**Background**

Ion therapy treats a patient lying still in front of a fixed beam. The room needs a robotic patient positioning couch that takes the patient from boarding to the beam and then makes the fine corrections the room's imaging asks for. The buyer is an integrator who fits each unit to one clinic's room, with that clinic's couch accessories. About six are needed a year.

**Goals**

- Carry a 200 kg patient lying with the head at the couch's end, on a couch at least 2 m by 0.5 m.
- Serve places anywhere round the pit. With the couch top 1.1 m above the floor, bring its head end 3.6 m from the pit's centre.
- Lower the couch top to 0.8 m for boarding. The patient may then sit down as close as 250 mm to the head end.
- Correct in all six directions, including 3° of tilt.
- Make a half turn round the pit within 40 s, patient aboard.
- Keep the last 0.9 m of the couch free of metal. Its head end may sink 6 mm under the patient.
- Without power, hold 1.25 times the load.
- Stop when a moving part touches someone.
- Let staff remove the couch without tools.

**Constraints**

- The pit is round, 2.2 m across and 0.82 m deep, with a rim step 2.4 m across and 90 mm deep. Site levels vary.
- Where people walk over the pit, the floor stays flush in every position, with no gap above 12 mm, and bears 1.5 kN under a foot.
- Installed mass: 2.2 t at most.
- Supply: 400 V three-phase, 8 kVA, from a cabinet outside the room through a floor duct. The stop circuit has two channels.
- The couch mounts on an ISO 9409-1-160-6-M10 face and has 25 × 10 mm medical rails and room for the clinic's own sockets.
- Indoor use, wiped down daily.

The designer's answer:

**What the patient's weight does**

A 1,750 mm patient with the head at the end of my couch has the centre of mass 710 mm from the couch's mounting axis: 200 × 9.81 × 0.71 = 1.4 kNm at the wrist, about 1.5 with the couch. Sitting 250 mm from the end, the same patient gives 2.5 kNm, about 2.6 with the couch. The first load must be moved; the second need only be held. At full reach these loads also act on an elbow and a shoulder.

**An arm that starts below the floor**

I weigh two layouts. A lifting column with level swinging links takes the weight off the motors, but a 0.8 m pit with 0.3 m of stroke leaves guides about 0.5 m apart. Every 0.05 mm of give there becomes 0.05 × 3.6 / 0.5 = 0.36 mm at the head, and tilt needs two more joints under the couch. A six-axis arm makes all corrections with the joints that carry the patient. I choose the arm and accept two problems: shoulder torque, and a floor that the arm must pass through.

The shoulder lies 450 mm off the turning axis and 25 mm below the floor. The links are 1,050 and 1,300 mm. With the upper arm 52° forward, at the end of its range, the elbow is 621 mm high. A couch top at 1.1 m then has its mounting axis 2.58 m out and its head end 1.53 m further, at 4.1 m. With the forearm sloping 15° down, the couch top comes to about 675 mm.

The upper arm stands on one side only. A second arm would need a second slot through the floor, where the shoulder motor lies. The price is twist: about 6 kN hanging 240 mm beside the arm gives 1.4 kNm, and a couch turned sideways about as much again. That is 2.8 × 10⁶ / (2 × 13,000 × 15) = 7 MPa of shear in the cast box's 15 mm walls at its thin end; the stress round its two 100 mm windows must still be worked out.

**Six axes against their loads**

- **A1, turning:** about 5,000 kg m² brought to 6°/s in one second asks 0.5 kNm; the drive is rated 4.3. Its reducer is hollow for the cables, so the motor stands beside it.
- **A2, shoulder:** I estimate 11 kNm with the couch level in front. Motor and reducer give 36 × 249 × 0.8 = 7.2 kNm. Instead of a larger drive I add a gas-hydraulic balancer that pulls with 18 to 25 kN on a 250 mm crank. It takes up to 5.7 kNm and leaves 5.3.
- **A3, elbow:** the patient gives 200 × 9.81 × 2.01 = 3.9 kNm, and forearm, wrist and couch an estimated 2.6. That is 6.5 against 6.8.
- **A4 and A5, roll and pitch:** 1.5 kNm each against 1.6, limited by the reducers.
- **A6, yaw:** at 3° of tilt it carries under 0.1 kNm; it is rated 1.06.

The elbow's narrow margin places the wrist motors. Three of 10.5 kg at the wrist would add 31.5 × 9.81 × 1.3 = 0.4 kNm, more than is left. They sit behind the elbow and drive through three concentric shafts. Spur gears, not belts, connect A4 and A5, so no belt lies between the patient's weight and a brake. A6 does have a belt, because its upright axis carries almost no weight.

The spring brakes hold 70 × 249 = 17.4 kNm at A2, 16.9 at A3, and 4.2 and 4.5 at A4 and A5.

**Iron behind the elbow, aluminium beyond**

The 2.2 t limit allows ductile iron for base, column and upper arm, where stiffness counts. The forearm is A356 aluminium. Its tube is 184 mm outside and 160 inside; 4.9 kNm at its rear end gives 19 MPa. Fork and swing body are iron again, because they are small and full of threads. All are sand cast, which suits hollow shapes at six a year. It asks for 2° of draft and 4 mm of stock on machined faces.

Gears and pins are turned from alloy steel, and gear cases are milled from block. Brackets, floor panels and frames are cut from plate. The large shallow covers are vacuum-formed ABS; those with posts and undercuts are printed in PA12. Motors, reducers, bearings, bevel gears, balancer and load sensor are bought.

**A floor that turns**

A fixed floor would need an opening wherever the arm sweeps. I let a disc 2,292 mm across turn with A1, on a welded carrier that two plates hold to the column. The gap to the fixed ring is 10 mm. Sixteen sprung ball casters under the rim go solid under a footstep. Jack screws take up the site's levels, and peel shims true the disc on its two plates.

A shroud 350 mm high covers the shoulder, and the arm passes through a slot in it, 291 mm wide. Behind the arm a hinged panel slides up a ramp, with a safety edge at its rear; in front a roll-up blind follows the arm.

**The couch**

Two 3 mm carbon skins lie on 49 mm of structural foam. The bending stiffness is 90,000 × 550 × 3 × 52² / 2 = 2.0 × 10¹¹ N mm². Over 1.35 m of overhang the patient bends it 2.3 mm, and shear in the foam adds 0.7. With some give at the mount I expect 4 to 5 mm. An aluminium insert takes the screws, and the last metal, the rails, ends 1,045 mm before the head.

Three catch bolts drop into keyholes and slide back. A lever locks them and a star knob clamps the couch. A plate with five plugged holes waits for the clinic's sockets.

**Cables, touch and end stops**

The harness rises through A1 and is gripped 640 mm higher, so 185° of turn twists it by 290° per metre; the cables allow 360°. It parts at plugs on the upper arm. Contact strips and the safety edge form one loop, and a touch or a broken core opens both stop channels. A2 ends on a pin between buffers, A3, at its upper end only, on a cast dog that meets a buffer and then steel.

**Assembly and service**

Column, A1 reducer and base are joined first, then set on the foundation plate. Shoulder, carrier, upper arm and balancer follow, then the floor. Forearm and wrist are built on a bench. The wrist slides onto its three keyed shafts and is held by sixteen screws, so it can be changed as a unit. Most covers and the couch come last. Each axis has a mastering gauge. The gear rooms have a filling and a draining plug, except the pitch train's, which is greased under its lid.

**Check against the brief**

- 200 kg lying: within rated torque at A1, A2 and A6 with the couch level in front, but still open at the wrist and the elbow. The elbow's 6.5 against 6.8 kNm rests on estimates of the arm's own weights, and the heavier wrist asked for below is yet to be added.
- Head end at 3.6 m: met, 4.1 m. All round: met, ±185°.
- Boarding at 0.8 m: met, about 675 mm.
- Couch size: met, 2,287 × 550 mm.
- Six directions and 3° of tilt: not shown; the margin of about 1.53 kNm against 1.6 is used up if the centre of mass lies 40 mm nearer the head. The larger A4 and A5 reducers must cover this.
- Half turn in 40 s: met, 30 s plus starting and stopping.
- Metal-free length: met, 1,045 mm. Sinking: to be tested, once the reducers' wind-up, missing from my 4 to 5 mm, is worked out.
- Holding 1.25 times the load: missed at A4 and A5, to be tested on the other axes. By estimate the weakest brake is A2's, at about 1.4 with a sitting patient and no balancer. At 1.25 times a sitting patient the A4 or A5 reducer bears about 3.2 kNm, above its peak of 2.9. Both axes need reducers that the maker confirms for at least 3.2 kNm; they make the wrist larger and heavier, so the elbow's narrow margin must be worked out again. The model that follows still has the smaller reducers, and must not be released with them.
- Stop on touch: open. The couch has no contact strip, and its head moves at up to 4.1 × 0.105 = 0.43 m/s. It needs its own, without metal in the last 0.9 m, and the overrun must be known before the test.
- Couch off without tools, mounting face, sockets: met, by knob and lever, six M10 on 160 mm, and five 20 mm holes. Rails: met, cut from 25 × 10 mm bar; inch bar of 25.4 × 9.5 mm would miss by a little. The clinic's clamps must still be tried on them.
- Pit: met, 2.15 m across and 800 mm deep, and 2.36 m by 70 mm in the step. There the frame's M10 × 25 jack screws keep only 5 mm of thread and must be longer. Floor gap: met, 10 mm against 12, with the ring centred within 2 mm. Flush floor: met, disc and ring are level within the casters' 1 mm. Clips over the panels' seams close beside the shroud would stand 4.7 mm proud with their screws, so countersunk screws hold the panels there to the beams under the seams. Foot load: to be tested.
- Mass: about 1.7 t by estimate, to be weighed.
- Supply: open; all axes at rated torque and full speed deliver about 2.1 kW; losses, starting peaks and power factor must be added before that is set against 8 kVA. Two-channel stop: to be tested with the cabinet.
- Daily wiping: to be tested on the painted and formed covers.

These weak spots remain:

- Reaching backward over the tail asks about 11 kNm of A2 with little help from the balancer. That is over its rating and under its 17.5 kNm peak. The controller must bar it with a patient aboard, or A2 needs a larger drive.
- Steeper tilts overload A5, so the load sensor bars treatment above 1.6 kNm.
- The A5 reducer is a long, narrow build that its maker must confirm.
- No axis has an encoder on its output, so accuracy rests on calibration. If that misses the figure I must ask of the buyer, encoders have to be added.
- Only A2 and the upper end of A3 have hard stops; the other ends of travel are watched by the resolver board's two controllers, each of which opens a stop channel of its own.
- Past 170° at the elbow the hose meets the arm, and the forearm can reach the floor disc. The controller prevents both. Because people stand on that disc and on the room's floor round it, the same two channels stop forearm and wrist at least 120 mm above both, the gap that ISO 13854 asks for a foot.
- After a hard landing on the A3 stop, its buffer and screws are replaced.

design.py (build123d, millimetres) builds the pieces and their assembly, and ends with product, the parts list, where each made piece names the folder of its shop programs. Its other words: bodies: what moves as one, the first standing still; joins: how the copies of a body hold; joints: a tree, each at 0 in the pose drawn; stops: copies that meet at the end of a range; loops: pins that close a linkage; couples: gears, screws, belts and cables; cables: drawn only; order: each copy with the way it comes from, and how far; show: about six seconds of the product at work; stands: false if it is held, hung or bolted down; mounted: what a wall, door or bench holds; along: threaded on before the wire is fixed; slings: cloth or cord fast to two bodies; carries: the load of its use; yearly: how many are made in a year; spec: the ratings, loads, sizes and flows of such a product; drives: what moves each axis; tools: tool points with their payload. Part 1 of 6:

FILE: design.py
"""Six-axis patient positioner of an ion therapy room: an arm in a pit, a turning floor disc, covers and a couch.

x is the robot's right and y its front. Heights are given from the room's floor; the assembly stands on the floor of the pit.
Each link's pieces are drawn about that link's joint.
"""
import math
from collections import defaultdict, namedtuple
from functools import cache

from build123d import *


# ---- Axes and pose
SHOULDER_Y, SHOULDER_Z = 450, -25
ARM_LENGTH = 1050
FOREARM_LENGTH, SHAFT_Z = 1300, -55
FLANGE_Z = 230
ARM_LEAN, FOREARM_RISE = 58, 8
SHOULDER_RANGE = (-110, 2)  # from one end of the shroud's slot to the other

# ---- Stock and fits
PLATE, DECK, FRAME, THICK_SHEET, SHEET = 25.4, 9.53, 6.35, 4.76, 1.9
BEAM, BEAM_WALL, TUBE_WALL = 76.2, 6.35, 3.175
WALL, THIN_WALL, SEAM, BLEND = 4, 3, 1, 11  # covers, the gap between two of them, and their least outside radius
STOCK, DRAFT = 4, 2  # castings
PILOT_PLAY, LEAD_IN = 0.06, 0.8
GASKET, SQUEEZE = 2, 0.4
PITCH = {3: 0.5, 4: 0.7, 5: 0.8, 6: 1, 8: 1.25, 10: 1.5, 12: 1.75, 16: 2, 20: 2.5}
CLEAR = {3: 3.4, 4: 4.5, 5: 5.5, 6: 6.6, 8: 9, 10: 11, 12: 13.5, 16: 17.5, 20: 22}

# ---- Floor disc
DISC_R, DISC_GAP = 1146, 6
RING_R = (1156, 1178)
SEAM_X, SEAM_REAR, SEAM_FRONT = 258, -415, 312
OPENING = [(-345, -125), (10, -125), (10, -190), (90, -190), (90, -125), (470, -125), (470, 940, 6), (455, 940, 6), (455, 980, 4), (138, 980, 4), (138, 940, 6),
           (110, 940), (110, 760), (-345, 760)]

# ---- Shroud
DOME_Y, DOME_Z, DOME_R = 320, -245, 595
DOME_LEFT = [(-390, 0), (-378, 245), (-332, 540)]  # (x, radius) of the barrel's side faces
DOME_RIGHT = [(545, 574), (600, 245), (612, 0)]
DOME_CROWN, DOME_EDGE = (145, DOME_R), 30
NOSE_Z, NOSE_R, NOSE_X, NOSE_LEAN = -662, 995, (22, 506), 16
TAIL_X, TAIL_DRAFT, TAIL_EDGE = 260, 5, 12
TAIL_REAR, TAIL_FRONT = (-800, 230, 42), (20, 261, 234)  # y, half width, height
TAIL_SEAM = -254  # a straight cut just behind the crease
SLOT_X, SLOT_REAR, CREASE, RIM_FILLET, SHROUD_WALL = (151, 442), -728, 8, 4, 6
RIM = [[(5, -825), (515, -825)], [(515, -825), (536, -253)], [(536, -253), (564, -240)], [(564, -240), (626, 315), (564, 870)],
       [(564, 870), (528, 886)], [(528, 886), (526, 1010)], [(526, 1010), (335, 1090)], [(335, 1090), (4, 1090)], [(4, 1090), (2, 880)],
       [(2, 880), (-190, 858), (-362, 812)], [(-362, 812), (-404, 315), (-362, -182)], [(-362, -182), (-190, -228), (-16, -249)],
       [(-16, -249), (5, -825)]]
RIM_COUNTS, RIM_INSET, RIM_NOOKS = (0, 6, 0, 8, 0, 1, 0, 0, 2, 3, 8, 3, 6), 11, (2, 5, 9, 12)  # screws on each edge; edges that start at an inside corner
PANEL_X, PANEL_CENTRE, PANEL_R, PANEL_ENDS = (SLOT_X[0] + 2, SLOT_X[1] - 2), (-310, -973), 1100, (66, 111.6)  # the ends are angles about the centre
PANEL_ROD, PANEL_BAR, PANEL_DROP, HINGE_LUG = 19.05, 25.4, 29, (276, 21)  # the lug's end in x, and its radius
RAMP_X, RAMP_Y, RAMP_RISE, RAMP_BEND = (166, 427), (-726, -180, -135), 9, 6  # y of its rear edge, its leg and the end of its foot
FRAME_Y, FRAME_FEET, FRAME_GAP, RIB_OFFSET = (-745, 975), (-600, -160, 958), 0.6, 150
BLIND_CENTRE, BLIND_R, BLIND_THICK, BLIND_START, BLIND_TRACK_X = (DOME_Y, -615), 932, 5, 86.8, 240
BLIND_ROLLER, BLIND_ROLLER_D = (931, -66), 32

# ---- Upper arm cover: y across the arm, z along it
ARM_COVER_X = (158, 328)  # inner face, seam
ARM_COVER_START, ARM_COVER_JOINT, ARM_COVER_END = 222, 560, 850
ARM_COVER_R, ARM_COVER_EDGE, COVER_DRAFT = 160, 24, 3
ARM_FRONT, ARM_REAR = (222, 120), (-70, 120)  # where the two long arcs start
ARM_FRONT_ANGLE, ARM_REAR_ANGLE = 20, 194  # where they meet the round end
ARM_FACE = [(436, 60), (434, 520), (370, 1260)]  # (x, z) along the outer face
ARM_FACET = ((436, 196, 520), (1, 0.9, 0.08))  # a point of the bevel on the front edge, and its normal
ARM_DISC_R, ARM_DISC_SIDE = 138, 25

# ---- Forearm covers: rows of y, left, right, bottom, top, fullness (2 is an ellipse)
FOREARM_ROWS = ((-512, -148, 148, -251, 206, 4.6), (-420, -153, 153, -263, 211, 4.3), (-280, -155, 155, -277, 209, 4),
                (-170, -152, 152, -285, 203, 3.6), (0, -146, 146, -275, 195, 3.2), (150, -138, 138, -235, 152, 2.7),
                (300, -130, 130, -200, 95, 2.2), (450, -124, 124, -182, 73, 2), (700, -120, 120, -175, 65, 2), (1000, -118, 118, -173, 63, 2))
KEEL = 0.025  # the sections fall away from the seam by this share, which gives the half shells their draft
HOOD_EDGE, HOOD_TAB, COLLAR_Y, COLLAR_SEAM, SHELL_END = 22, 138, -185, -30, 944
HOOD_LINE = [(-196, 240), (-300, 146), (-452, 136), (-448, -186), (-284, -210), (-290, -320)]
RECESS_X, RECESS_R = 104, 312
CAP_CENTRE, CAP_R, CAP_X = (-15, -25), 168, -118
CAP_SHOULDER, CAP_CROWN, CAP_EDGE = (152, 182), 208, 30  # radius and height of the rim; height of the crown
COWL_TILT, COWL_ENDS, COWL_EDGE, COWL_MOUTH, COWL_SEAM = 30, (-212, 225), 18, 50, -56
COWL_ARCH = [(-222, -52), (-224, 60), (-196, 180), (-130, 256), (-50, 281), (40, 268), (110, 225)]

# ---- Wrist and adapter covers
WRIST_ROWS = ((-380, -117, 117, -118, 118, 2), (-350, -119, 119, -118, 118, 2), (-285, -156, 153, -116, 116, 2.3),
              (-230, -163, 156, -113, 113, 3), (-140, -163, 155, -108, 108, 4.2), (0, -162, 154, -107, 107, 5))
WRIST_REAR = -352
THROAT_Y, GAP_X = -195, 95
ADAPTER_COVER, ADAPTER_Y, ADAPTER_Z = (270, 470, 60), -30, (236, 332)  # width, length, corner
SKIRT_R, SKIRT_Z, SKIRT_SLANT = 110, 166, 20
COVER_HOLE = 5.8  # ISO 273 coarse for the adapter cover's M5 screws, which stand far apart
STRIP, STRIP_LEAD = 7, 3  # the contact strips and their leads

# ---- Couch
COUCH_WIDTH, COUCH_Z = 550, (390, 445)
COUCH_FOOT, COUCH_SHOULDER, COUCH_HEAD = -757, 1432, 1530
PATIENT_Y = 710  # the centre of mass of a patient 1750 tall who lies with the head at the end
COUCH_SKIN, COUCH_BEVEL, GLUE_LINE = 3, 42, 0.2
COUCH_EDGE, COUCH_SIDE_Y = 18, (-705, 1380)
COUCH_FOAM = "structural PMI foam, 110 kg/m3, E 160 MPa, G 50 MPa"  # the core's grade
COUCH_INSERT, INSERT_THICK = (400, 660, 20, (0, 110)), 12.7
RAIL, RAIL_Y, RAIL_Z = (10, 25), (-725, 485), 424
RAIL_SCREWS = [-690, -405, -120, 165, 450]

# ---- Bought motors and reducers
Servo = namedtuple("Servo", "square length pilot pcd screw shaft reach key grams")
MAIN_SERVO = Servo(190, 260, 180, 215, 12, 28, 58, (8, 3), 25000)
WRIST_SERVO = Servo(126, 200, 110, 130, 8, 19, 40, (6, 2.5), 10500)
SERVO_FLANGE, SERVO_PILOT, SOCKET_D = 14, 3.5, 26
# z = 0 is the back of the case's flange; the output's face is at z = face. Bolt circles are count, diameter, thread; kg is case, output, input.
Reducer = namedtuple("Reducer", "flange thick body back hub tail face bore case_bolts hub_bolts kg")
A1 = Reducer(480, 35, 380, 25, 320, -25, 90, 110, (16, 452, 12), (12, 250, 16), (40, 52, 2))
A2 = Reducer(395, 35, 330, 66, 310, -66, 100, 48, (16, 365, 12), (12, 260, 16), (20, 78, 2))
A3 = Reducer(326, 30, 280, 55, 250, -55, 80, 42, (24, 303, 10), (18, 204, 12), (15, 41, 1.4))
A4 = Reducer(221, 30, 186, 12, 130, -12, 90, 64, (16, 204, 8), (12, 110, 8), (10.5, 7.5, 0.5))
A5 = Reducer(190, 15, 154, 0, 130, 9, 83, 40, (16, 170, 8), (12, 110, 8), (4.2, 7.6, 0.3))  # the long build, with discs 18 wide: the covers allow no larger one
A6 = Reducer(184, 15, 150, 10, 130, -10, 65, 40, (12, 168, 8), (8, 74, 10), (3, 6.4, 0.6))
PORT_RISE = 20  # grease plugs and mastering gauge lie this far ahead of the case's flange, at least
REDUCERS = {"A1": A1, "A2": A2, "A3": A3, "A4": A4, "A5": A5, "A6": A6}

# ---- Base and column
FOOT_Z, FOUNDATION = -775, 1000
BASE_R, BASE_FOOT, BASE_HEIGHT, BASE_DECK, BASE_PCD = 450, 36, 220, 34, 800
RECESS = 4  # depth of the pilot recess that takes a reducer's output
DOWEL_SLOT = (8.04, 10)  # width (8 E9) and length of the slot that takes the output's dowel, ISO 2338 8 m6
GUARD_D, GUARD_LENGTH, GUARD_SEAL, GROMMET = 82.55, 214, (101.6, 9.5), (80, 20)
LANES = [((20, 18), 14), ((-14, 22), 14), ((6, -10), 24), ((-24, 0), 9), ((3, 28), 5)]  # place and diameter of the cables that rise through A1
GEAR_MODULE, PINION_TEETH, WHEEL_TEETH, GEAR_WIDTH, BACKLASH = 2.5, 22, 100, 25, 0.12
A1_MOTOR_Y = -GEAR_MODULE * (PINION_TEETH + WHEEL_TEETH) / 2
COLUMN_Z = FOOT_Z + BASE_HEIGHT + A1.face
CROWN_Z, GEAR_CEILING, GEAR_Z, CHEEK_X, CHEEK_R = -380, -400, -435, 70, 215
NECK = [(54, -410), (195, -410), (225, -335, 60), (540, -195), (330, 130), (54, -200, 80)]
ROOF_Z, COLUMN_R = -364, 220
NECK_FOOT, FOOT_FILLET = [(0, 47), (92, 51, 30), (92, 176, 24), (0, 180)], 20  # its right half, in plan
PAD, PAD_X, PAD_D, PAD_PCD, PAD_DOWEL = (135, -272), 100, 170, 122, 20
BEAM_Z = -DECK - BEAM
SHIM = (25, 50, 2)  # peeled in leaves of 0.05 until the disc's rim runs true within 0.3
OUTRIGGER_TOP = BEAM_Z - SHIM[2]
BEAM_X, BEAM_END, CROSS_BEAM, STUB_BEAM = 560, 860, 1900, 400
INNER_BEAM_X, INNER_BEAM_Y, TIE_BEAM_X = 97, -160, 140  # the A1 motor lifts out between the two inner beams
OUTRIGGER = [(-455, OUTRIGGER_TOP), (-455, -140, 20), (-385, -402, 50), (-270, -402, 50), (-200, -352, 30), (218, -352, 30), (218, -195, 30), (80, OUTRIGGER_TOP)]
BRIDGE_Y = (20, 60)
CLEAT, CLEAT_X, CLEAT_FOOT = (36, 20, 78), 365, (25, 13)  # the foot: how far its screw is off centre, and its height
ARM_LANES, LANE_HEIGHT = [(11, 24), (-11, 9.6), (-20, 5)], 50  # offset and diameter of the cables that cross A2
# The crank points at the anchor when the arm leans 48 degrees back, where the couch stands over the shoulder and needs no help.
ANCHOR, ANCHOR_PCD, CRANK_R, CRANK_ANGLE, BALANCER_X, EYE = (-320, -330), 100, 250, 154, 245, 40
BOX, BOX_AT, BOX_FLOOR, BOARD = (200, 140, 45), (-55, -262), 10, (150, 100, 1.6)
PLUG_BOX, PLUG_BOX_Y, PLUG_BOX_WALL, PLUG_BOX_FLOOR, SPACER = (220, 160, 104), -570, 8, 14, 8
BOARD_PLUGS = {"Cabinet": (18, 40), "Tool": (54, 40), "Resolver A1": (-18, -32), "Resolver A2": (-54, -32),
               "Resolver A3": (15, -32), "Resolver A4": (22, -41), "Resolver A5": (48, -32), "Resolver A6": (55, -41)}

# ---- Upper arm
ARM_BACK, ARM_FLOOR, ARM_HEAD, ARM_TOP = 166, 205, 232, 315
ARM_HUB_R, ARM_HEAD_R, ARM_WALL = 180, 146, 15
ARM_BODY = [(-150, 60), (160, 60), (185, 480, 400), (128, 1020), (-132, 1020), (-62, 570, 500)]
ARM_SLOPE = (480, 880)  # where the arm thins from its top to its head
PIN_GRIP = 0.06  # interference of the crank pin and the shoulder's stop pin
ARM_WINDOWS, ARM_WINDOW_D = [(45, 330), (50, 640)], 100

# ---- End stop of A3: a dog on the arm's head squeezes the buffer on the forearm's lug, and then lands on the lug's shoulder
DOG_R, DOG_ANGLES, DOG_TIP, DOG_ROOT = (168, 214), (22, 38), 128, 16  # the x of its tip, and the radius at its root
DOG_WEB, DOG_WEB_ANGLES, DOG_CHAMFER = 44, (-14, 48), (28, 36)  # the web's angles on the head; its chamfer along the radius and along x
LUG_SHOULDER, LUG_TOE = 173, 7  # the shoulder's angle on the forearm; the toe beside it ends above the reducer's grease plug

# ---- End stops of A2: a pin in the arm swings under the reducer, between two buffers on a plate that the reducer's lower screws hold
STOP_R, STOP_BORE, STOP_REACH, STOP_GAP = 250, (50, 48), 58, 1.5  # the gap is left at each end of the range
STOP_SWING, STOP_ANGLE = (SHOULDER_RANGE[1] - SHOULDER_RANGE[0]) / 2, 270 - ARM_LEAN - sum(SHOULDER_RANGE) / 2
STOP_PLATE, STOP_BAND_R, STOP_TOP, STOP_HORN = 38.1, 220, -10, (292, 26)  # a horn's reach and its width there
STOP_PAD, STOP_PAD_R, STOP_PAD_BACK = (64, 36, 16), 257, 6  # a buffer's size, the place of its middle, and its steel back

# ---- Forearm
DRUM_X, DRUM_R = (-45, 90), 172
HOUSING_REAR, TUBE_START, TUBE_END = -190, 380, 870
TUBE_R, TUBE_FLANGE_R, TUBE_FLANGE, TUBE_PCD = 92, 120, 22, 210
WRIST_FLANGE_R, WRIST_FLANGE = 109, 28
CASE_WIDTH, CASE_BULGE, CASE_Z, CASE_DEPTH, CASE_ROOM, CASE_STEP = 140, 180, (-265, 160), 72, 56, 40
MOTOR_TEETH, SHAFT_TEETH = 41, 63
MOTOR_PITCH = GEAR_MODULE * (MOTOR_TEETH + SHAFT_TEETH) / 2
# fit: what the journal is ground over its size; seat: the bore for the needle cup; rear, front: y of the collars' outer faces
Shaft = namedtuple("Shaft", "tube journal fit length collar bore needle seat rear front")
SHAFT_FLOAT = 2  # the rear bearing alone locates the outer shaft, whose front collar stands clear of the A4 reducer
OUTER_SHAFT = Shaft(50.8, 50, 0.01, 38, 56, 35, (37, 12), 36.98, -178, TUBE_END - A4.back - SHAFT_FLOAT)  # k5; N6 for HK3012
MIDDLE_SHAFT = Shaft(31.75, 30, -0.005, 44, 34, 17, (20.64, 12.7), 20.63, -197, 951)  # h5 as a raceway; SCE108 asks 20.625 to 20.65
INNER_D, INNER_Y, INNER_NOSE = 15.875, (-261, 1026), (15, 29)  # ground shafting, h6; the nose slides into the bevel pinion
THRUST_WASHER = 1.5  # one on each side of the A5 wheel keeps the middle shaft in place
COUPLING_Y, COUPLING_SCREW_Y = INNER_Y[0] + 18, -280
COLLAR, SPIGOT, SPIGOT_GRIP, SET_SCREW = 20, 45, 0.05, (5, 6)
TIGHT, PRESS, SHRINK = 0.01, 0.03, 0.09  # interference of ball bearings; of keys, studs and the coupling; of the centre gear
SLIP = 0.03  # play of a keyed hub that slides on by hand
Key = namedtuple("Key", "width height length depth")
KEYS, KEY_ROOM = {17: Key(5, 5, 16, 3), 30: Key(8, 5, 16, 3), 50: Key(14, 6, 18, 4)}, 0.3  # up to that shaft: DIN 6885-1, and the low DIN 6885-3 on hollow ones
BEARINGS = {"6003": (17, 35, 10, 39), "6010": (50, 80, 16, 260), "61805": (25, 37, 7, 22), "61903": (17, 30, 7, 17),  # bore, outside, width, grams
            "61909": (45, 68, 12, 125), "61910": (50, 72, 12, 130)}
FITTINGS = {"Power connector": (63, 15, 68, 40, 0), "Data connector": (32, 15, 36, 30, 0), "Gland": (16, 15, 20, 22, 10.4),  # thread x 1.5, its length, hexagon, length, bore
            "Power socket": (40, 15, 46, 24, 0), "Data socket": (25, 15, 30, 18, 0), "Strip socket": (12, 15, 17, 14, 0)}
CABLE_PLUGS = {"Power": (52, 80), "Data": (33, 55), "Strip": (18, 36)}  # diameter and length
STANDOFFS = {"Long": (6, 13, 150, 10), "Short": (6, 13, 110, 10), "Board": (3, 5.5, 8, 6)}  # thread, hexagon, length, stud

# ---- Wrist
FORK_REAR, FORK_FLOOR, FORK_BOX, FORK_CHEEK, FORK_R = -340, -322, 80, 110, 95
FORK_FLAT = 91.5  # the cheeks' flats, which a vise holds
APEX_Y = -254
RETAINER, RETAINER_SEAT = (61, 84), 2
THROAT_MOUTH, THROAT_COVER = (125, 125, 16), (134, 160, 6)
PITCH_MODULE, PITCH_TEETH, IDLER_TEETH, PITCH_WIDTH = 2, 25, 51, 12  # the spur train along the left cheek
PITCH_FLOOR, PITCH_RIM = 26, 40  # heights of its case above the cheek
PITCH_HUB, PITCH_SEAL = 30, (40, 7)
BELT_PITCH, BELT_WIDTH, BELT_BACK, PULLEY_TEETH, PULLEY_HUB, PULLEY_WIDTH = 5, 15, 1.8, 32, 12, 20
TENSIONER, TENSIONER_AT, TENSIONER_RISE, TENSIONER_THROW = (14, 30, 18), (-135, 26), 15, 3  # its roller: bore, outside, width
CARTRIDGE = (62, 80, 88, 112)  # from the apex: inner end, seat, back of the flange, outer end
CARTRIDGE_D, CARTRIDGE_FLANGE, CARTRIDGE_PCD = 94, 124, 109
CROSS_D, CROSS_HUB, CROSS_Z = 17, 25, (41, 145)
SUPPORT_D, SUPPORT_PCD = 128, 146
SWING_R, SWING_LEFT, SWING_WALL, SWING_TOP = 88, A5.face - A5.thick - FORK_CHEEK, 13, 140
ISO_FLANGE = (200, 160, 100)  # ISO 9409-1-160-6-M10: face, bolt circle, pilot
DIAMOND_PIN, DIAMOND_LAND, DIAMOND_ANGLE = [(10.02, 10), (9.98, 10)], 2, 30  # diameter and length of its shank (p6) and its head (f7)
SENSOR_TOP = 290
ADAPTER = (250, 440, 50, (0, ADAPTER_Y))
LEVER_AT, LEVER_THICK, LEVER_SWING = (100, 165), 9.53, 18
CATCHES, CATCH_SLIDE = [(LEVER_AT[0], 78), (-50, -222), (50, -222)], 22
PIVOT_SCREW, CATCH_BOLT = (16, 16, 12, 18), (16, 25, 12, 18)  # ISO 7379: shoulder, its length, thread, its length


# ================================================================ Shared features
X, Y, Z = Vector(1, 0, 0), Vector(0, 1, 0), Vector(0, 0, 1)
UP = (Align.CENTER, Align.CENTER, Align.MIN)
FAR = 3000

# Holes start at their points and run against the axis. A seat is a milled round floor at its points, open along the axis.
Holes = namedtuple("Holes", "points axis d depth kind through sink", defaults=("drill", True, 0))
Seat = namedtuple("Seat", "points axis d height cored mouth", defaults=(0, 0))
# A slot with round ends and a lead-in. Its mouth is a plane, and its length lies along that plane's x.
Slot = namedtuple("Slot", "mouth width length depth")


def across(axis):
    """The two directions square to a main axis."""
    return (Y, Z) if abs(axis.X) > 0.5 else (Z, X) if abs(axis.Y) > 0.5 else (X, Y)


def at(point, axis=Z, x_dir=None):
    return Location(Plane(Vector(point), x_dir or axis.cross(across(axis)[0]).cross(axis), axis))


def circle_of(count, pcd, centre=(0, 0, 0), axis=Z, start=0):
    u, v = across(axis)
    turns = [math.radians(start + 360 * k / count) for k in range(count)]
    return [Vector(centre) + (u * math.cos(t) + v * math.sin(t)) * (pcd / 2) for t in turns]


def polar(radius, degrees, centre=(0, 0)):
    return centre[0] + radius * math.cos(math.radians(degrees)), centre[1] + radius * math.sin(math.radians(degrees))


def shifted(points, by):
    return [Vector(p) + by for p in points]


def clearance(points, axis, size, depth, sunk=False):
    return Holes(points, axis, CLEAR[size], depth, sink=2.24 * size if sunk else 0)


def tapped(points, axis, size, depth, through=False):
    return Holes(points, axis, size, depth, "tap", through)


def drill_depth(holes):
    """How deep the drill's full diameter goes: past the thread or the reamed length in a blind hole."""
    if holes.through or holes.kind == "drill":
        return holes.depth
    return holes.depth + (3 * PITCH[holes.d] if holes.kind == "tap" else 1)


def rod(d, length, points=((0, 0, 0),), axis=Z, mode=Mode.ADD):
    with Locations(*[at(p, axis) for p in points]):
        Cylinder(d / 2, length, align=UP, mode=mode)


def cone(d0, d1, length, points=((0, 0, 0),), axis=Z, mode=Mode.ADD):
    with Locations(*[at(p, axis) for p in points]):
        Cone(d0 / 2, d1 / 2, length, align=UP, mode=mode)


def boss(d, length, points, axis, mode=Mode.ADD):
    """A cast boss with draft, d across at its free end."""
    cone(d + 2 * length * math.tan(math.radians(DRAFT)), d, length, points, axis, mode)


def block(x=(-FAR, FAR), y=(-FAR, FAR), z=(-FAR, FAR), mode=Mode.ADD):
    with Locations((sum(x) / 2, sum(y) / 2, sum(z) / 2)):
        Box(abs(x[1] - x[0]), abs(y[1] - y[0]), abs(z[1] - z[0]), mode=mode)


def outline(points, radius=0):
    """A polygon. A third number on a point is that corner's radius."""
    with BuildSketch() as sketch:
        with BuildLine():
            Polyline([p[:2] for p in points], close=True)
        make_face()
        for p in points:
            if r := p[2] if len(p) > 2 else radius:
                fillet(sketch.vertices().sort_by_distance((*p[:2], 0))[0], r)
    return sketch.face()


def rounded(width, length, radius, centre=(0, 0)):
    with BuildSketch() as sketch:
        with Locations(centre):
            RectangleRounded(width, length, radius)
    return sketch.face()


def prism(face, start, end, plane=Plane.XY, taper=0, mode=Mode.ADD):
    extrude(plane.offset(start) * face, abs(end - start), dir=plane.z_dir * math.copysign(1, end - start), taper=taper, mode=mode)


def turned(profile, place=Location(), mode=Mode.ADD):
    """A body of revolution from (radius, z) points."""
    revolve(place * (Plane.XZ * outline(profile)), Axis.Z.located(place), mode=mode)


def slot_section(slot, depth):
    with BuildSketch() as sketch:
        SlotOverall(slot.length, slot.width)
    return slot.mouth.offset(-depth) * sketch.face()


def machine(features):
    """Cuts seats, holes and slots into the part in hand."""
    cutters = []
    for f in features:
        if isinstance(f, Slot):
            extrude(slot_section(f, 0), -f.depth, mode=Mode.SUBTRACT)
            extrude(slot_section(f, LEAD_IN), LEAD_IN, taper=-45, mode=Mode.SUBTRACT)
            continue
        r = f.d / 2
        if isinstance(f, Seat):
            edge = [(r, 0), (r, f.mouth - LEAD_IN), (r + LEAD_IN + f.height - f.mouth, f.height)] if f.mouth else [(r, 0), (r, f.height)]
        else:
            edge = [(f.sink / 2, 0), (r, r - f.sink / 2), (r, -f.depth)] if f.sink else [(r, 0), (r, -f.depth)]
            if drill_depth(f) > f.depth:
                edge += [(core_size(f) / 2, -f.depth), (core_size(f) / 2, -drill_depth(f))]
        section = Face(Wire.make_polygon([(x, 0, z) for x, z in [(0, 0), *edge, (0, edge[-1][1])]]))
        cutter = Solid.revolve(section, 360, Axis.Z)
        cutters += [at(p, f.axis) * cutter for p in f.points]
    if cutters:
        add(cutters, mode=Mode.SUBTRACT)


def core_size(holes):
    """The drill that goes before a tap or a reamer."""
    if holes.kind == "tap":
        return round(holes.d - PITCH[holes.d] + 0.01, 1)
    return round(holes.d - (0 if holes.kind == "drill" else 0.2 if holes.d <= 13 else 0.5), 1)


def dimple(part, radius, points, axis, inset, height=60, foot=0):
    """A flat-bottomed recess in a cover's skin, with sides at 45 degrees and a blended rim; its floor is at the points."""
    r = radius + inset * math.tan(math.radians(22.5))
    section = Plane.XZ * outline([(0, 0), (r, 0, foot and foot + inset), (r + height, height), (0, height)])
    add([at(p - axis * inset, axis) * Rot(0, 0, 37) * Solid.revolve(section, 360, Axis.Z) for p in points], mode=Mode.SUBTRACT)
    fillet(part.edges(Select.NEW), BLEND - inset)


def seam_groove(core, **span):
    with BuildPart() as part:
        block(**span)
        add(core, mode=Mode.SUBTRACT)
    return part.part


def inset_of(face, inset):
    """A face of lines and arcs, set in all round."""
    if not inset:
        return face
    edges = [Edge.make_line(e @ 0, e @ 1) if e.geom_type == GeomType.LINE else Edge.make_three_point_arc(e @ 0, e @ 0.5, e @ 1)
             for e in face.outer_wire().offset_2d(-inset).edges()]
    return Face(Wire.combine(edges, 1e-4)[0])


# ================================================================ Skins: each cover is its skin less the same skin set in by a wall
def rim_edges():
    with BuildLine() as line:
        edges = [(Line(*points) if len(points) == 2 else ThreePointArc(*points)).edge() for points in RIM]
    return edges


def rim_outline():
    with BuildSketch() as sketch:
        make_face(rim_edges())
        fillet([sketch.vertices().sort_by_distance((*RIM[k][0], 0))[0] for k in RIM_NOOKS], 10)
    return sketch.face()


def barrel(profile, centre_z, inset):
    """An (x, radius) profile turned about a line across the shroud."""
    with BuildPart() as part:
        with BuildSketch(Plane((0, DOME_Y, centre_z), X, Y)):
            add(inset_of(profile, inset))
            with Locations((0, -centre_z - 40)):
                Rectangle(FAR, FAR, align=(Align.CENTER, Align.MAX), mode=Mode.SUBTRACT)
        revolve(axis=Axis((0, DOME_Y, centre_z), X))
        split(bisect_by=Plane.XY.offset(-10))
    return part.part


def dome_profile():
    with BuildSketch() as sketch:
        with BuildLine():
            left = ThreePointArc((DOME_LEFT[1][0], -DOME_LEFT[1][1]), *DOME_LEFT[1:])
            right = ThreePointArc(*DOME_RIGHT[:2], (DOME_RIGHT[1][0], -DOME_RIGHT[1][1]))
            ThreePointArc(left @ 1, DOME_CROWN, right @ 0)
            Line(right @ 1, left @ 0)
        make_face()
        fillet(sketch.vertices().sort_by(Axis.Y)[-2:], DOME_EDGE)
    return sketch.face()


def tail_wedge(inset):
    (y0, half0, z0), (y1, half1, z1) = TAIL_REAR, TAIL_FRONT
    plan = outline([(TAIL_X - half0, y0), (TAIL_X + half0, y0), (TAIL_X + half1, y1), (TAIL_X - half1, y1)])
    slope = Plane((0, y0, z0), X, (0, z0 - z1, y1 - y0))
    with BuildPart() as part:
        prism(inset_of(plan, inset), -10, z1 + 10, taper=TAIL_DRAFT)
        split(bisect_by=slope.offset(-inset), keep=Keep.BOTTOM)
        fillet(part.edges().filter_by_position(Axis.Z, -5, FAR), TAIL_EDGE - inset)
    return part.part


def above_floor(edges):
    return edges.filter_by_position(Axis.Z, -9, FAR)


@cache
def shroud_skin(inset=0):
    left, right = NOSE_X
    nose = outline([(left, 600), (right, 600), (right - NOSE_LEAN / 2, NOSE_R, 24), (left + NOSE_LEAN, NOSE_R, 24)])
    with BuildPart() as part:
        add(barrel(nose, NOSE_Z, inset))
        cone(2 * (DISC_R - 28 - inset), 2 * (DISC_R - 168 - inset), 400, [(0, 0, -10)], mode=Mode.INTERSECT)
        fillet(above_floor(part.edges(Select.NEW)), BLEND - inset)
        block(y=(-FAR, DOME_Y), mode=Mode.SUBTRACT)
        for body in (barrel(dome_profile(), DOME_Z, inset), tail_wedge(inset)):
            add(body)
            fillet(above_floor(part.edges(Select.NEW)), CREASE + inset)
        split(bisect_by=Plane.XY.offset(-inset))
    return part.part


def arm_cover_outline():
    elbow = (0, ARM_LENGTH)
    with BuildSketch() as sketch:
        with BuildLine():
            end = CenterArc(elbow, ARM_COVER_R, ARM_FRONT_ANGLE, ARM_REAR_ANGLE - ARM_FRONT_ANGLE)
            TangentArc(end @ 0, ARM_FRONT, tangent=-(end % 0))
            TangentArc(end @ 1, ARM_REAR, tangent=end % 1)
            Line(ARM_FRONT, ARM_REAR)
        make_face()
        fillet(sketch.vertices().sort_by(Axis.Y)[:2], 60)
    return sketch.face()


@cache
def arm_outer_skin(inset=0):
    seam = ARM_COVER_X[1]
    crown = Edge.make_three_point_arc(*[(x, 0, z) for x, z in ARM_FACE])
    with BuildPart() as part:
        prism(inset_of(arm_cover_outline(), inset), seam - 10, 460, Plane.YZ, COVER_DRAFT)
        rod(2 * (crown.radius - inset), FAR, [crown.arc_center - Y * (FAR / 2)], Y, Mode.INTERSECT)
        fillet(part.faces().sort_by(Axis.X)[-1].edges(), ARM_COVER_EDGE - inset)
        split(bisect_by=Plane(ARM_FACET[0], z_dir=ARM_FACET[1]).offset(-inset), keep=Keep.BOTTOM)
        fillet(part.faces().filter_by(Plane(ARM_FACET[0], z_dir=ARM_FACET[1])).edges(), BLEND - inset)
        r = ARM_DISC_R - inset * math.tan(math.radians(45 - ARM_DISC_SIDE / 2))
        turned([(0, 0), (r, 0, BLEND - inset), (r + 30 * math.tan(math.radians(ARM_DISC_SIDE)), 30), (0, 30)], at(elbow(ARM_DISC_X - inset), -X))
        dimple(part, 7, ARM_LOW_POSTS + ARM_DISC_POSTS[::2], X, inset, 30)
        block(x=(-FAR, seam - 2 * inset), mode=Mode.SUBTRACT)
    return part.part


@cache
def arm_inner_skin(inset=0):
    face, seam = ARM_COVER_X
    with BuildPart() as part:
        prism(inset_of(arm_cover_outline(), inset), seam + 10, face + inset, Plane.YZ, 1)
        fillet(part.faces().sort_by(Axis.X)[0].edges(), 15 - inset)
        block(x=(seam - SEAM + inset, FAR), mode=Mode.SUBTRACT)
    return part.part


def row_at(rows, y):
    """Left, right, bottom, top and fullness at y, on smooth curves through the rows."""
    k = max([0] + [i for i in range(len(rows) - 1) if rows[i][0] <= y])
    span = rows[k + 1][0] - rows[k][0]
    t = (y - rows[k][0]) / span

    def slope(i, j):
        rates = [(b[j] - a[j]) / (b[0] - a[0]) for a, b in zip(rows, rows[1:])][max(i - 1, 0):i + 1]
        return span * 2 * rates[0] * rates[-1] / (rates[0] + rates[-1]) if rates[0] * rates[-1] > 0 else 0

    return [(1 - t) ** 2 * ((1 + 2 * t) * rows[k][j] + t * slope(k, j)) + t * t * ((3 - 2 * t) * rows[k + 1][j] + (t - 1) * slope(k + 1, j))
            for j in range(1, 6)]


def skin_point(rows, y, degrees, inset=0):
    left, right, bottom, top, fullness = row_at(rows, y)
    c, s = polar(1, degrees)
    reach = (abs(c) ** fullness + abs(s) ** fullness) ** (-1 / fullness)
    point = Vector((right + left + (right - left) * c * reach) / 2, y, (top + bottom + (top - bottom) * s * reach * (1 - KEEL * abs(c * reach))) / 2)
    if not inset:
        return point
    normal = (skin_point(rows, y + 0.01, degrees) - point).cross(skin_point(rows, y, degrees + 0.01) - point).normalized()
    return point - Vector(normal.X, 0, normal.Z) * (inset / (1 - normal.Y ** 2))


def ring_face(points):
    return Face(Wire(Edge.make_spline(points, periodic=True, parameters=list(range(len(points) + 1)))))


def sections(rows, start, count, inset):
    stations = [start + (rows[-1][0] - start) * k / count for k in range(count + 1)]
    return [ring_face([skin_point(rows, y, 265 + 10 * k, inset) for k in range(36)]) for y in stations]


@cache
def forearm_loft(inset=0):
    with BuildPart() as part:
        loft(sections(FOREARM_ROWS, FOREARM_ROWS[0][0] + inset, 22, inset))
        fillet(part.edges().sort_by(Axis.Y)[0], HOOD_EDGE - inset)
    return part.part


@cache
def forearm_skin(inset=0):
    with BuildPart() as part:
        add(forearm_loft(inset))
        dimple(part, RECESS_R, [X * RECESS_X], X, inset, foot=BLEND)
        dimple(part, CAP_R + 3, [Vector(CAP_X, *CAP_CENTRE)], -X, inset, foot=5)
        for side in (1, -1):
            dimple(part, 6.5, [p for p in shell_posts(side) if p.X > RECESS_X or side < 0], X * side, inset, 25)
    return part.part


@cache
def cap_skin(inset=0):
    """About its own z, from the rim that lies on the left shell."""
    radius, height = CAP_SHOULDER
    with BuildSketch() as section:
        with BuildLine():
            Polyline((-radius, height), (-CAP_R, 0), (-CAP_R, -20), (CAP_R, -20), (CAP_R, 0), CAP_SHOULDER)
            ThreePointArc(CAP_SHOULDER, (0, CAP_CROWN), (-radius, height))
        make_face()
        fillet(section.vertices().group_by(Axis.Y)[-1], CAP_EDGE)
    with BuildPart() as part:
        with BuildSketch(Plane.XZ):
            add(inset_of(section.face(), inset))
            with Locations((0, -abs(inset))):
                Rectangle(FAR, FAR, align=Align.MIN, mode=Mode.INTERSECT)
        revolve()
    return part.part


@cache
def cowl_skin(inset=0):
    """An arch along its own y; the cowl lies tilted on the forearm."""
    rear, front = COWL_ENDS
    with BuildPart() as part:
        with BuildSketch(Plane.XZ.offset(-rear - inset)):
            with BuildLine():
                crown = Spline(*COWL_ARCH, mode=Mode.PRIVATE)
                arch = Spline([crown @ (k / 12) + (crown % (k / 12)).cross(Z) * inset for k in range(13)])
                Polyline(arch @ 0, (COWL_ARCH[-1][0], -200), arch @ 1)
            make_face()
        extrude(amount=front - rear - 2 * inset, dir=Y)
        fillet(part.edges().filter_by(GeomType.BSPLINE), COWL_EDGE - inset)
    return part.part


def wrist_ring(y, inset):
    """The wrist's section at y. Ahead of the axis A5 it is the last row, turned about that axis."""
    left, right, _, top, fullness = row_at(WRIST_ROWS, min(y, 0))
    ahead = max(y, 0) / (top - inset)
    points = []
    for k in range(36):
        c, s = polar(1, 265 + 10 * k)
        z = s * (abs(c) ** fullness + abs(s) ** fullness) ** (-1 / fullness) * math.sqrt(1 - ahead ** 2)
        x = math.copysign((1 - math.hypot(ahead, z) ** fullness) ** (1 / fullness), c)
        points.append(Vector((right + left) / 2 + x * ((right - left) / 2 - inset), y, z * (top - inset)))
    return points


@cache
def wrist_skin(inset=0):
    rear, radius = WRIST_ROWS[0][0], WRIST_ROWS[-1][4] - inset
    stations = [rear * (1 - k / 16) for k in range(16)] + [polar(radius, 12 * k)[1] for k in range(8)]
    with BuildPart() as part:
        loft([ring_face(wrist_ring(y, inset)) for y in stations])
    return part.part


@cache
def adapter_skin(inset=0):
    width, length, corner = ADAPTER_COVER
    with BuildPart() as part:
        prism(rounded(width - 2 * inset, length - 2 * inset, corner - inset, (0, ADAPTER_Y)), ADAPTER_Z[0] + inset, ADAPTER_Z[1] + inset)
        fillet(part.edges().group_by(Axis.Z)[0], 8 - inset)
        rod(2 * (SKIRT_R - inset), 200, [(0, 0, 80)])
        split(bisect_by=Plane((0, 0, SKIRT_Z - inset), X, (0, *polar(1, 90 - SKIRT_SLANT))))
    return part.part


def couch_outline(foot=COUCH_FOOT, corner=12):
    half = COUCH_WIDTH / 2
    with BuildSketch() as sketch:
        with BuildLine():
            Polyline((-half, COUCH_SHOULDER), (-half, foot), (half, foot), (half, COUCH_SHOULDER))
            ThreePointArc((half, COUCH_SHOULDER), (0, COUCH_HEAD), (-half, COUCH_SHOULDER))
        make_face()
        fillet(sketch.vertices().group_by(Axis.Y)[-1], 50)
        fillet(sketch.vertices().group_by(Axis.Y)[0], corner)
    return sketch.face()


# ================================================================ Base
def bolts(circle, centre, axis=Z):
    count, pcd, _ = circle
    return circle_of(count, pcd, centre, axis, 180 / count * (count != 12))


def hub_dowel(reducer, centre, axis=Z):
    """Between two bolts of a reducer's output, whose face looks along the axis."""
    count, pcd, _ = reducer.hub_bolts
    return (at(centre, axis) * Pos(*polar(pcd / 2, 15 * (count == 12)))).position


def hub_dowel_slot(reducer, centre, axis, depth=11):
    """The pilot centres the link and the slot's flanks clock it; along the radius the dowel is free."""
    point = hub_dowel(reducer, centre, axis)
    return Slot(Plane(point, point - centre, -axis), *DOWEL_SLOT, depth)


def servo_bolts(servo, centre, axis=Z):
    return circle_of(4, servo.pcd, centre, axis, 45)


def pilot_recess(reducer, centre, axis):
    return Seat([Vector(centre)], axis, reducer.hub, RECESS + 1, mouth=RECESS)


def bore(centre, axis, d, depth, cored=0):
    """A fitting bore with a lead-in, whose mouth is at the centre."""
    return Seat([Vector(centre) - axis * depth], axis, d, depth + 0.5, cored, depth)


def facing(centre, axis, d, cored=0, height=STOCK + 2.5):
    return Seat([Vector(centre)], axis, d, height, cored)


# Each link that can be touched has an earth screw of its own: its point on the link, its axis, and the way that its lug points
Earth = namedtuple("Earth", "point axis way")
EARTHS = {"base": Earth(Vector(-70, -470, FOOT_Z), Z, X), "column": Earth(Vector(TIE_BEAM_X, INNER_BEAM_Y + BEAM / 2, BEAM_Z + BEAM / 2), Y, -X),
          "arm": Earth(Vector(ARM_TOP, 130, 400), X, Y), "forearm": Earth(Vector(DRUM_X[0], 0, 116), -X, Y), "tool": Earth(Vector(5, 120, SENSOR_TOP), -Z, X)}
FOOT_BOLTS = circle_of(8, BASE_PCD, start=22.5)
PLUG_BOX_AT, PLUG_BOX_SCREWS = Vector(0, PLUG_BOX_Y, FOOT_Z + SPACER), [Vector(x, y, 0) for x in (-70, 70) for y in (-40, 40)]
FOUNDATION_WINDOWS = [((0, 0), 200)] + [((x, y), 32) for x in (-430, 430) for y in (-430, 430)]
FOUNDATION_JACKS = [Vector(x, y, 0) for x in (-430, 430) for y in (-360, 360)]  # they set A1 plumb before the plate is grouted
FOUNDATION_CUTS = [tapped(FOOT_BOLTS, Z, 20, PLATE, True), tapped(FOUNDATION_JACKS, Z, 16, PLATE, True), tapped(shifted(PLUG_BOX_SCREWS, Y * PLUG_BOX_Y), Z, 6, 13),
                   tapped([EARTHS["base"].point - Z * FOOT_Z], Z, 5, 13)]


def foundation_flat():
    return pierced(rounded(FOUNDATION, FOUNDATION + 160, 50, (0, -80)), FOUNDATION_WINDOWS)


def pierced(face, windows):
    with BuildSketch() as sketch:
        add(face)
        for centre, d in windows:
            with Locations(tuple(centre)[:2]):
                Circle(d / 2, mode=Mode.SUBTRACT)
    return sketch.face()


def make_foundation_plate():
    with BuildPart() as part:
        prism(foundation_flat(), -PLATE, 0)
        machine(FOUNDATION_CUTS)
    return part.part


BASE_CUTS = [facing((0, 0, 0), -Z, 2 * BASE_R + 20, 440), facing((0, 0, BASE_HEIGHT - BASE_DECK), -Z, 284, 70),
             facing((0, 0, BASE_HEIGHT + RECESS), Z, 366, 70), pilot_recess(A1, (0, 0, BASE_HEIGHT), Z),
             bore((0, 0, BASE_HEIGHT), Z, GUARD_D + 0.25, BASE_DECK + 1, 70), Seat(shifted(FOOT_BOLTS, Z * BASE_FOOT), Z, 44, 10),
             clearance(shifted(FOOT_BOLTS, Z * BASE_FOOT), Z, 20, BASE_FOOT), clearance(bolts(A1.hub_bolts, (0, 0, BASE_HEIGHT)), Z, 16, BASE_DECK),
             hub_dowel_slot(A1, Z * BASE_HEIGHT, -Z)]


BASE_TOP = BASE_HEIGHT + RECESS + STOCK


def base_pattern():
    with BuildPart() as part:
        for k in range(-1, 6):
            prism(Rot(0, 0, 45 * k) * rounded(280, 32, 12, (290, 0)), 10, BASE_TOP, taper=DRAFT)
        turned([(0, 0), (440, 0), (440, 36), (172, 216), (0, 216)], mode=Mode.INTERSECT)
        turned([(0, BASE_TOP), (176, BASE_TOP), (190, 196, 20), (345, 44, 30), (BASE_R - 2, BASE_FOOT + 2, 6), (BASE_R, -STOCK), (0, -STOCK)])
        prism(rounded(190, 230, 20, (0, -335)), -STOCK, 120, taper=5)
    return part.part


def base_core():
    ceiling = BASE_HEIGHT - BASE_DECK - STOCK
    with BuildPart() as part:
        turned([(0, -60), (306, -60), (312, -STOCK), (310, 30, 20), (160, ceiling, 20), (38, ceiling), (35, BASE_TOP + 40), (0, BASE_TOP + 40)])
        prism(rounded(130, 290, 20, (0, -355)), -STOCK, 94, taper=5)  # tunnel for the supply
    return part.part


def casting(pattern, cores, cuts):
    with BuildPart() as part:
        add(pattern)
        add(cores, mode=Mode.SUBTRACT)
        machine(cuts)
    return part.part

def make_base():
    return casting(base_pattern(), [base_core()], BASE_CUTS)


def tube(d, length):
    with BuildPart() as part:
        rod(d, length)
        rod(d - 2 * TUBE_WALL, length, mode=Mode.SUBTRACT)
    return part.part


def make_cable_guard():
    return tube(GUARD_D, GUARD_LENGTH)


PLUGS, PLUG_Z = [(-28, 63.5), (56, 32.5)], 56  # x and hole of the two supply connectors
PLUG_ROOM = (PLUG_BOX[0] - 4 * PLUG_BOX_WALL, PLUG_BOX[1] - 2 * PLUG_BOX_WALL, 12)
PLUG_LID_SCREWS = [Vector(side * (PLUG_BOX[0] / 2 - PLUG_BOX_WALL), y, 0) for side in (-1, 1) for y in (-70, 0, 70)]
EARTHS["box"] = Earth(PLUG_BOX_AT + Vector(-70, 0, PLUG_BOX_FLOOR), Z, X)
CONNECTOR_BOX_CUTS = [*[Seat([Vector(x, 0.5 - PLUG_ROOM[1] / 2, PLUG_Z)], -Y, d, PLUG_BOX_WALL + 1) for x, d in PLUGS],
                      Seat([Vector(0, PLUG_ROOM[1] / 2 - 0.5, PLUG_Z)], Y, GROMMET[0], PLUG_BOX_WALL + 1),
                      tapped(shifted(PLUG_LID_SCREWS, Z * PLUG_BOX[2]), Z, 5, 12), clearance(PLUG_BOX_SCREWS, -Z, 6, PLUG_BOX_FLOOR),
                      tapped([EARTHS["box"].point - PLUG_BOX_AT], Z, 5, PLUG_BOX_FLOOR, True)]


def make_connector_box():
    """It stands on spacers, clear of what drains into the pit; the cables leave by a grommet that seals and grips them."""
    with BuildPart() as part:
        prism(rounded(*PLUG_BOX[:2], 8), 0, PLUG_BOX[2])
        prism(rounded(*PLUG_ROOM), PLUG_BOX_FLOOR, PLUG_BOX[2], mode=Mode.SUBTRACT)
        machine(CONNECTOR_BOX_CUTS)
    return part.part


def connector_lid_flat():
    return pierced(rounded(*PLUG_BOX[:2], 8), [(p, CLEAR[5]) for p in PLUG_LID_SCREWS])


def make_connector_lid():
    return flat_piece(connector_lid_flat(), THICK_SHEET)


def connector_gasket_flat():
    return (connector_lid_flat() - rounded(*PLUG_ROOM)).face()


def make_connector_gasket():
    return flat_piece(connector_gasket_flat(), GASKET)


# ================================================================ Column
def spur_outline(module, teeth):
    """Involute teeth of 20 degrees, the first one on x."""
    pitch, pressure = module * teeth / 2, math.radians(20)
    base, root, tip = pitch * math.cos(pressure), pitch - 1.25 * module, pitch + module

    def half_angle(radius):
        roll = math.acos(min(base / radius, 1))
        return math.degrees((math.pi * module / 2 - BACKLASH) / (2 * pitch) + math.tan(pressure) - pressure - math.tan(roll) + roll)

    start = max(base, root)
    edges = []
    for k in range(teeth):
        turn, step = 360 * k / teeth, 360 / teeth
        for side in (-1, 1):
            edges.append(Edge.make_three_point_arc(*[polar(r, turn + side * half_angle(r)) for r in (start, (start + tip) / 2, tip)]))
            if start > root:
                edges.append(Edge.make_line(*[polar(r, turn + side * half_angle(r)) for r in (root, start)]))
        edges.append(Edge.make_three_point_arc(*[polar(tip, turn + side * half_angle(tip)) for side in (-1, 0, 1)]))
        edges.append(Edge.make_three_point_arc(*[polar(root, turn + a) for a in (half_angle(root), step / 2, step - half_angle(root))]))
    return Face(Wire.combine(edges)[0])


def key_for(d):
    return next(key for shaft, key in KEYS.items() if round(d) <= shaft)


def key_top(d):
    """The width of a shaft's key, and how far it stands out."""
    key = key_for(d)
    return key.width, key.height - key.depth


def keyed_bore(d, start, end, key=None):
    key = key or key_top(d)
    rod(d, end - start, [(0, 0, start)], mode=Mode.SUBTRACT)
    block((0, d / 2 + key[1] + KEY_ROOM), (-key[0] / 2 - 0.01, key[0] / 2 + 0.01), (start, end), Mode.SUBTRACT)


def funnel(mouth, axis, d):
    """The wide lead-in of a bore that a shaft enters unseen."""
    return Holes([mouth], axis, d - 1, 3, sink=d + 3)


def set_screw_hole(shaft_d, outside, z, axis=-X):
    return tapped([axis * (outside / 2) + Z * z], axis, SET_SCREW[0], (outside - shaft_d) / 2 + 0.5, True)


# The teeth stand on z = 0, the hub (diameter, length) lies under it. Only the centre gear is shrunk on; the others have a key, and a set screw or an end screw, except the idler, which runs on a bearing.
# The nose is the chamfer on a hub, which keeps it off the outer ring of the bearing that it lies against.
Spur = namedtuple("Spur", "module teeth width bore key hub nose", defaults=(None, (0, 0), 0.2))
WHEEL_KEY = (10, 3)
SPURS = {"Centre gear": Spur(GEAR_MODULE, WHEEL_TEETH, GEAR_WIDTH, A1.bore, WHEEL_KEY),
         "Pinion": Spur(GEAR_MODULE, PINION_TEETH, GEAR_WIDTH + 10, MAIN_SERVO.shaft + SLIP, MAIN_SERVO.key, (46, 14)),
         "A4 pinion": Spur(GEAR_MODULE, MOTOR_TEETH, 16, WRIST_SERVO.shaft + SLIP, WRIST_SERVO.key, (40, 42)),
         "A5 pinion": Spur(GEAR_MODULE, MOTOR_TEETH, 16, WRIST_SERVO.shaft + SLIP, WRIST_SERVO.key, (40, 16)),
         "A4 wheel": Spur(GEAR_MODULE, SHAFT_TEETH, 12, OUTER_SHAFT.journal + SLIP, key_top(OUTER_SHAFT.journal), (65, 12), 2.5),
         "A5 wheel": Spur(GEAR_MODULE, SHAFT_TEETH, 12, MIDDLE_SHAFT.journal + SLIP, key_top(MIDDLE_SHAFT.journal), (44, 10)),
         "Pitch pinion": Spur(PITCH_MODULE, PITCH_TEETH, PITCH_WIDTH, CROSS_D + SLIP, key_top(CROSS_D), (PITCH_HUB, FORK_CHEEK + PITCH_FLOOR + 1 - CARTRIDGE[3]), 2.5),
         "Pitch idler": Spur(PITCH_MODULE, IDLER_TEETH, PITCH_WIDTH, BEARINGS["61903"][1] - TIGHT)}
SPUR_SCREWS = {name: set_screw_hole(round(size.bore), size.hub[0], min(7, size.hub[1] / 2) - size.hub[1]) for name, size in SPURS.items()
               if name in ("Pinion", "A4 pinion", "A5 pinion", "A4 wheel", "A5 wheel")}
# A pitch pinion has a recess for its end washer, and two threads for a puller.
END_WASHER, END_RECESS = (25, 3.5), Seat([Z * (PITCH_WIDTH - 3.8)], Z, 26, 3.8)
PULLER_HOLES = tapped(circle_of(2, 36, Z * PITCH_WIDTH, Z, 90), Z, 4, PITCH_WIDTH, True)
# An idler's bearing lies between a shoulder and a circlip, both in the gear and on the stud.
Groove = namedtuple("Groove", "seat d z width")
IDLER_SHOULDER, IDLER_RISE = (26, 2), 3  # bore and thickness; the height of the bearing above the case's floor
IDLER_BEARING_Z = PITCH_WIDTH - IDLER_SHOULDER[1] - BEARINGS["61903"][2]
BORE_GROOVE = Groove(BEARINGS["61903"][1], 31.4, IDLER_BEARING_Z - 1.3, 1.3)  # DIN 472
STUD_GROOVE = Groove(CROSS_D, 16.2, IDLER_RISE + BEARINGS["61903"][2], 1.1)  # DIN 471


def cut_groove(groove):
    mouth, floor, top = groove.seat - groove.d / 2, groove.d / 2, groove.z + groove.width
    turned([(mouth, groove.z), (floor, groove.z), (floor, top), (mouth, top)], mode=Mode.SUBTRACT)


def spur_gear(name):
    module, teeth, width, bore_d, key, (hub_d, hub), nose = SPURS[name]
    with BuildPart() as part:
        prism(spur_outline(module, teeth), 0, width)
        if hub:
            turned([(0, -hub), (hub_d / 2 - nose, -hub), (hub_d / 2, nose - hub), (hub_d / 2, 0), (0, 0)])
        if key:
            keyed_bore(bore_d, -hub, width, key)
            machine([bore(Z * -hub, -Z, bore_d, hub + width)])
        else:
            machine([bore(Z * 0, -Z, bore_d, width - IDLER_SHOULDER[1]), Holes([Z * width], Z, *IDLER_SHOULDER)])
            cut_groove(BORE_GROOVE)
        if name in SPUR_SCREWS:
            machine([SPUR_SCREWS[name]])
        if name == "Pitch pinion":
            machine([END_RECESS, PULLER_HOLES])
    return part.part


def make_centre_gear():
    return spur_gear("Centre gear")


def make_pinion():
    return spur_gear("Pinion")


def make_a4_pinion():
    return spur_gear("A4 pinion")


def make_a5_pinion():
    return spur_gear("A5 pinion")


def make_a4_wheel():
    return spur_gear("A4 wheel")


def make_a5_wheel():
    return spur_gear("A5 wheel")


def make_pitch_pinion():
    return spur_gear("Pitch pinion")


def make_pitch_idler():
    return spur_gear("Pitch idler")


def shoulder(x):
    return Vector(x, SHOULDER_Y, SHOULDER_Z)


def pad_bolts(x):
    return circle_of(6, PAD_PCD, (x, *PAD), X)


def pad_dowels(x):
    """They keep an outrigger from turning under the balancer's pull."""
    return circle_of(3, PAD_PCD, (x, *PAD), X, 30)


A1_MOTOR = Vector(0, A1_MOTOR_Y, CROWN_Z)
COLUMN_TOOLING = Holes(circle_of(16, A1.case_bolts[1], Z * COLUMN_Z)[2::4], -Z, 8.5, 44)
COLUMN_PORTS = [tapped([Vector(side * (COLUMN_R + 2), 0, -416)], X * side, 8, 40, True) for side in (1, -1)]
COLUMN_CUTS = [facing((0, 0, COLUMN_Z), -Z, 496, 360), bore((0, 0, COLUMN_Z), -Z, A1.body, A1.back + 2, 360),
               tapped(bolts(A1.case_bolts, (0, 0, COLUMN_Z)), -Z, 12, 23), bore(Z * GEAR_CEILING, -Z, *GUARD_SEAL, GUARD_D + 2),
               facing(A1_MOTOR, Z, 264, 168), bore(A1_MOTOR, Z, MAIN_SERVO.pilot, 8, 168),
               tapped(servo_bolts(MAIN_SERVO, A1_MOTOR)[:2], Z, 12, 20, True), tapped(servo_bolts(MAIN_SERVO, A1_MOTOR)[2:], Z, 12, 20),
               facing(shoulder(CHEEK_X), X, 440, 316), bore(shoulder(CHEEK_X), X, A2.body, 27, 316),
               tapped(bolts(A2.case_bolts, shoulder(CHEEK_X), X), X, 12, 24),
               facing(shoulder(-CHEEK_X), -X, 264, 168), bore(shoulder(-CHEEK_X), -X, MAIN_SERVO.pilot, 8, 168),
               tapped(servo_bolts(MAIN_SERVO, shoulder(-CHEEK_X), X), -X, 12, 30, True),
               *[cut for side in (1, -1) for cut in (facing((side * PAD_X, *PAD), X * side, PAD_D + 6, 60), tapped(pad_bolts(side * PAD_X), X * side, 12, 24),
                                                     *[bore(p, X * side, PAD_DOWEL, 20.5) for p in pad_dowels(side * PAD_X)])]]


def slab(face, half, edge, plane=Plane.YZ):
    """A cast slab that drafts both ways from its parting."""
    with BuildPart() as part:
        prism(face, 0, half, plane, DRAFT)
        if edge:
            fillet(part.faces().sort_by(Axis((0, 0, 0), plane.z_dir))[-1].edges(), edge)
        mirror(about=plane)
    return part.part


RIDGE, END_DRAFT = STOCK + 1.5, 1.25


def drafted_end(face, normal, pull):
    """Cuts the pattern off outside a face that will be machined, with a ridge on the parting."""
    for side in (1, -1):
        split(bisect_by=Plane(face + normal * RIDGE, z_dir=normal + pull * (side * math.tan(math.radians(END_DRAFT)))), keep=Keep.BOTTOM)
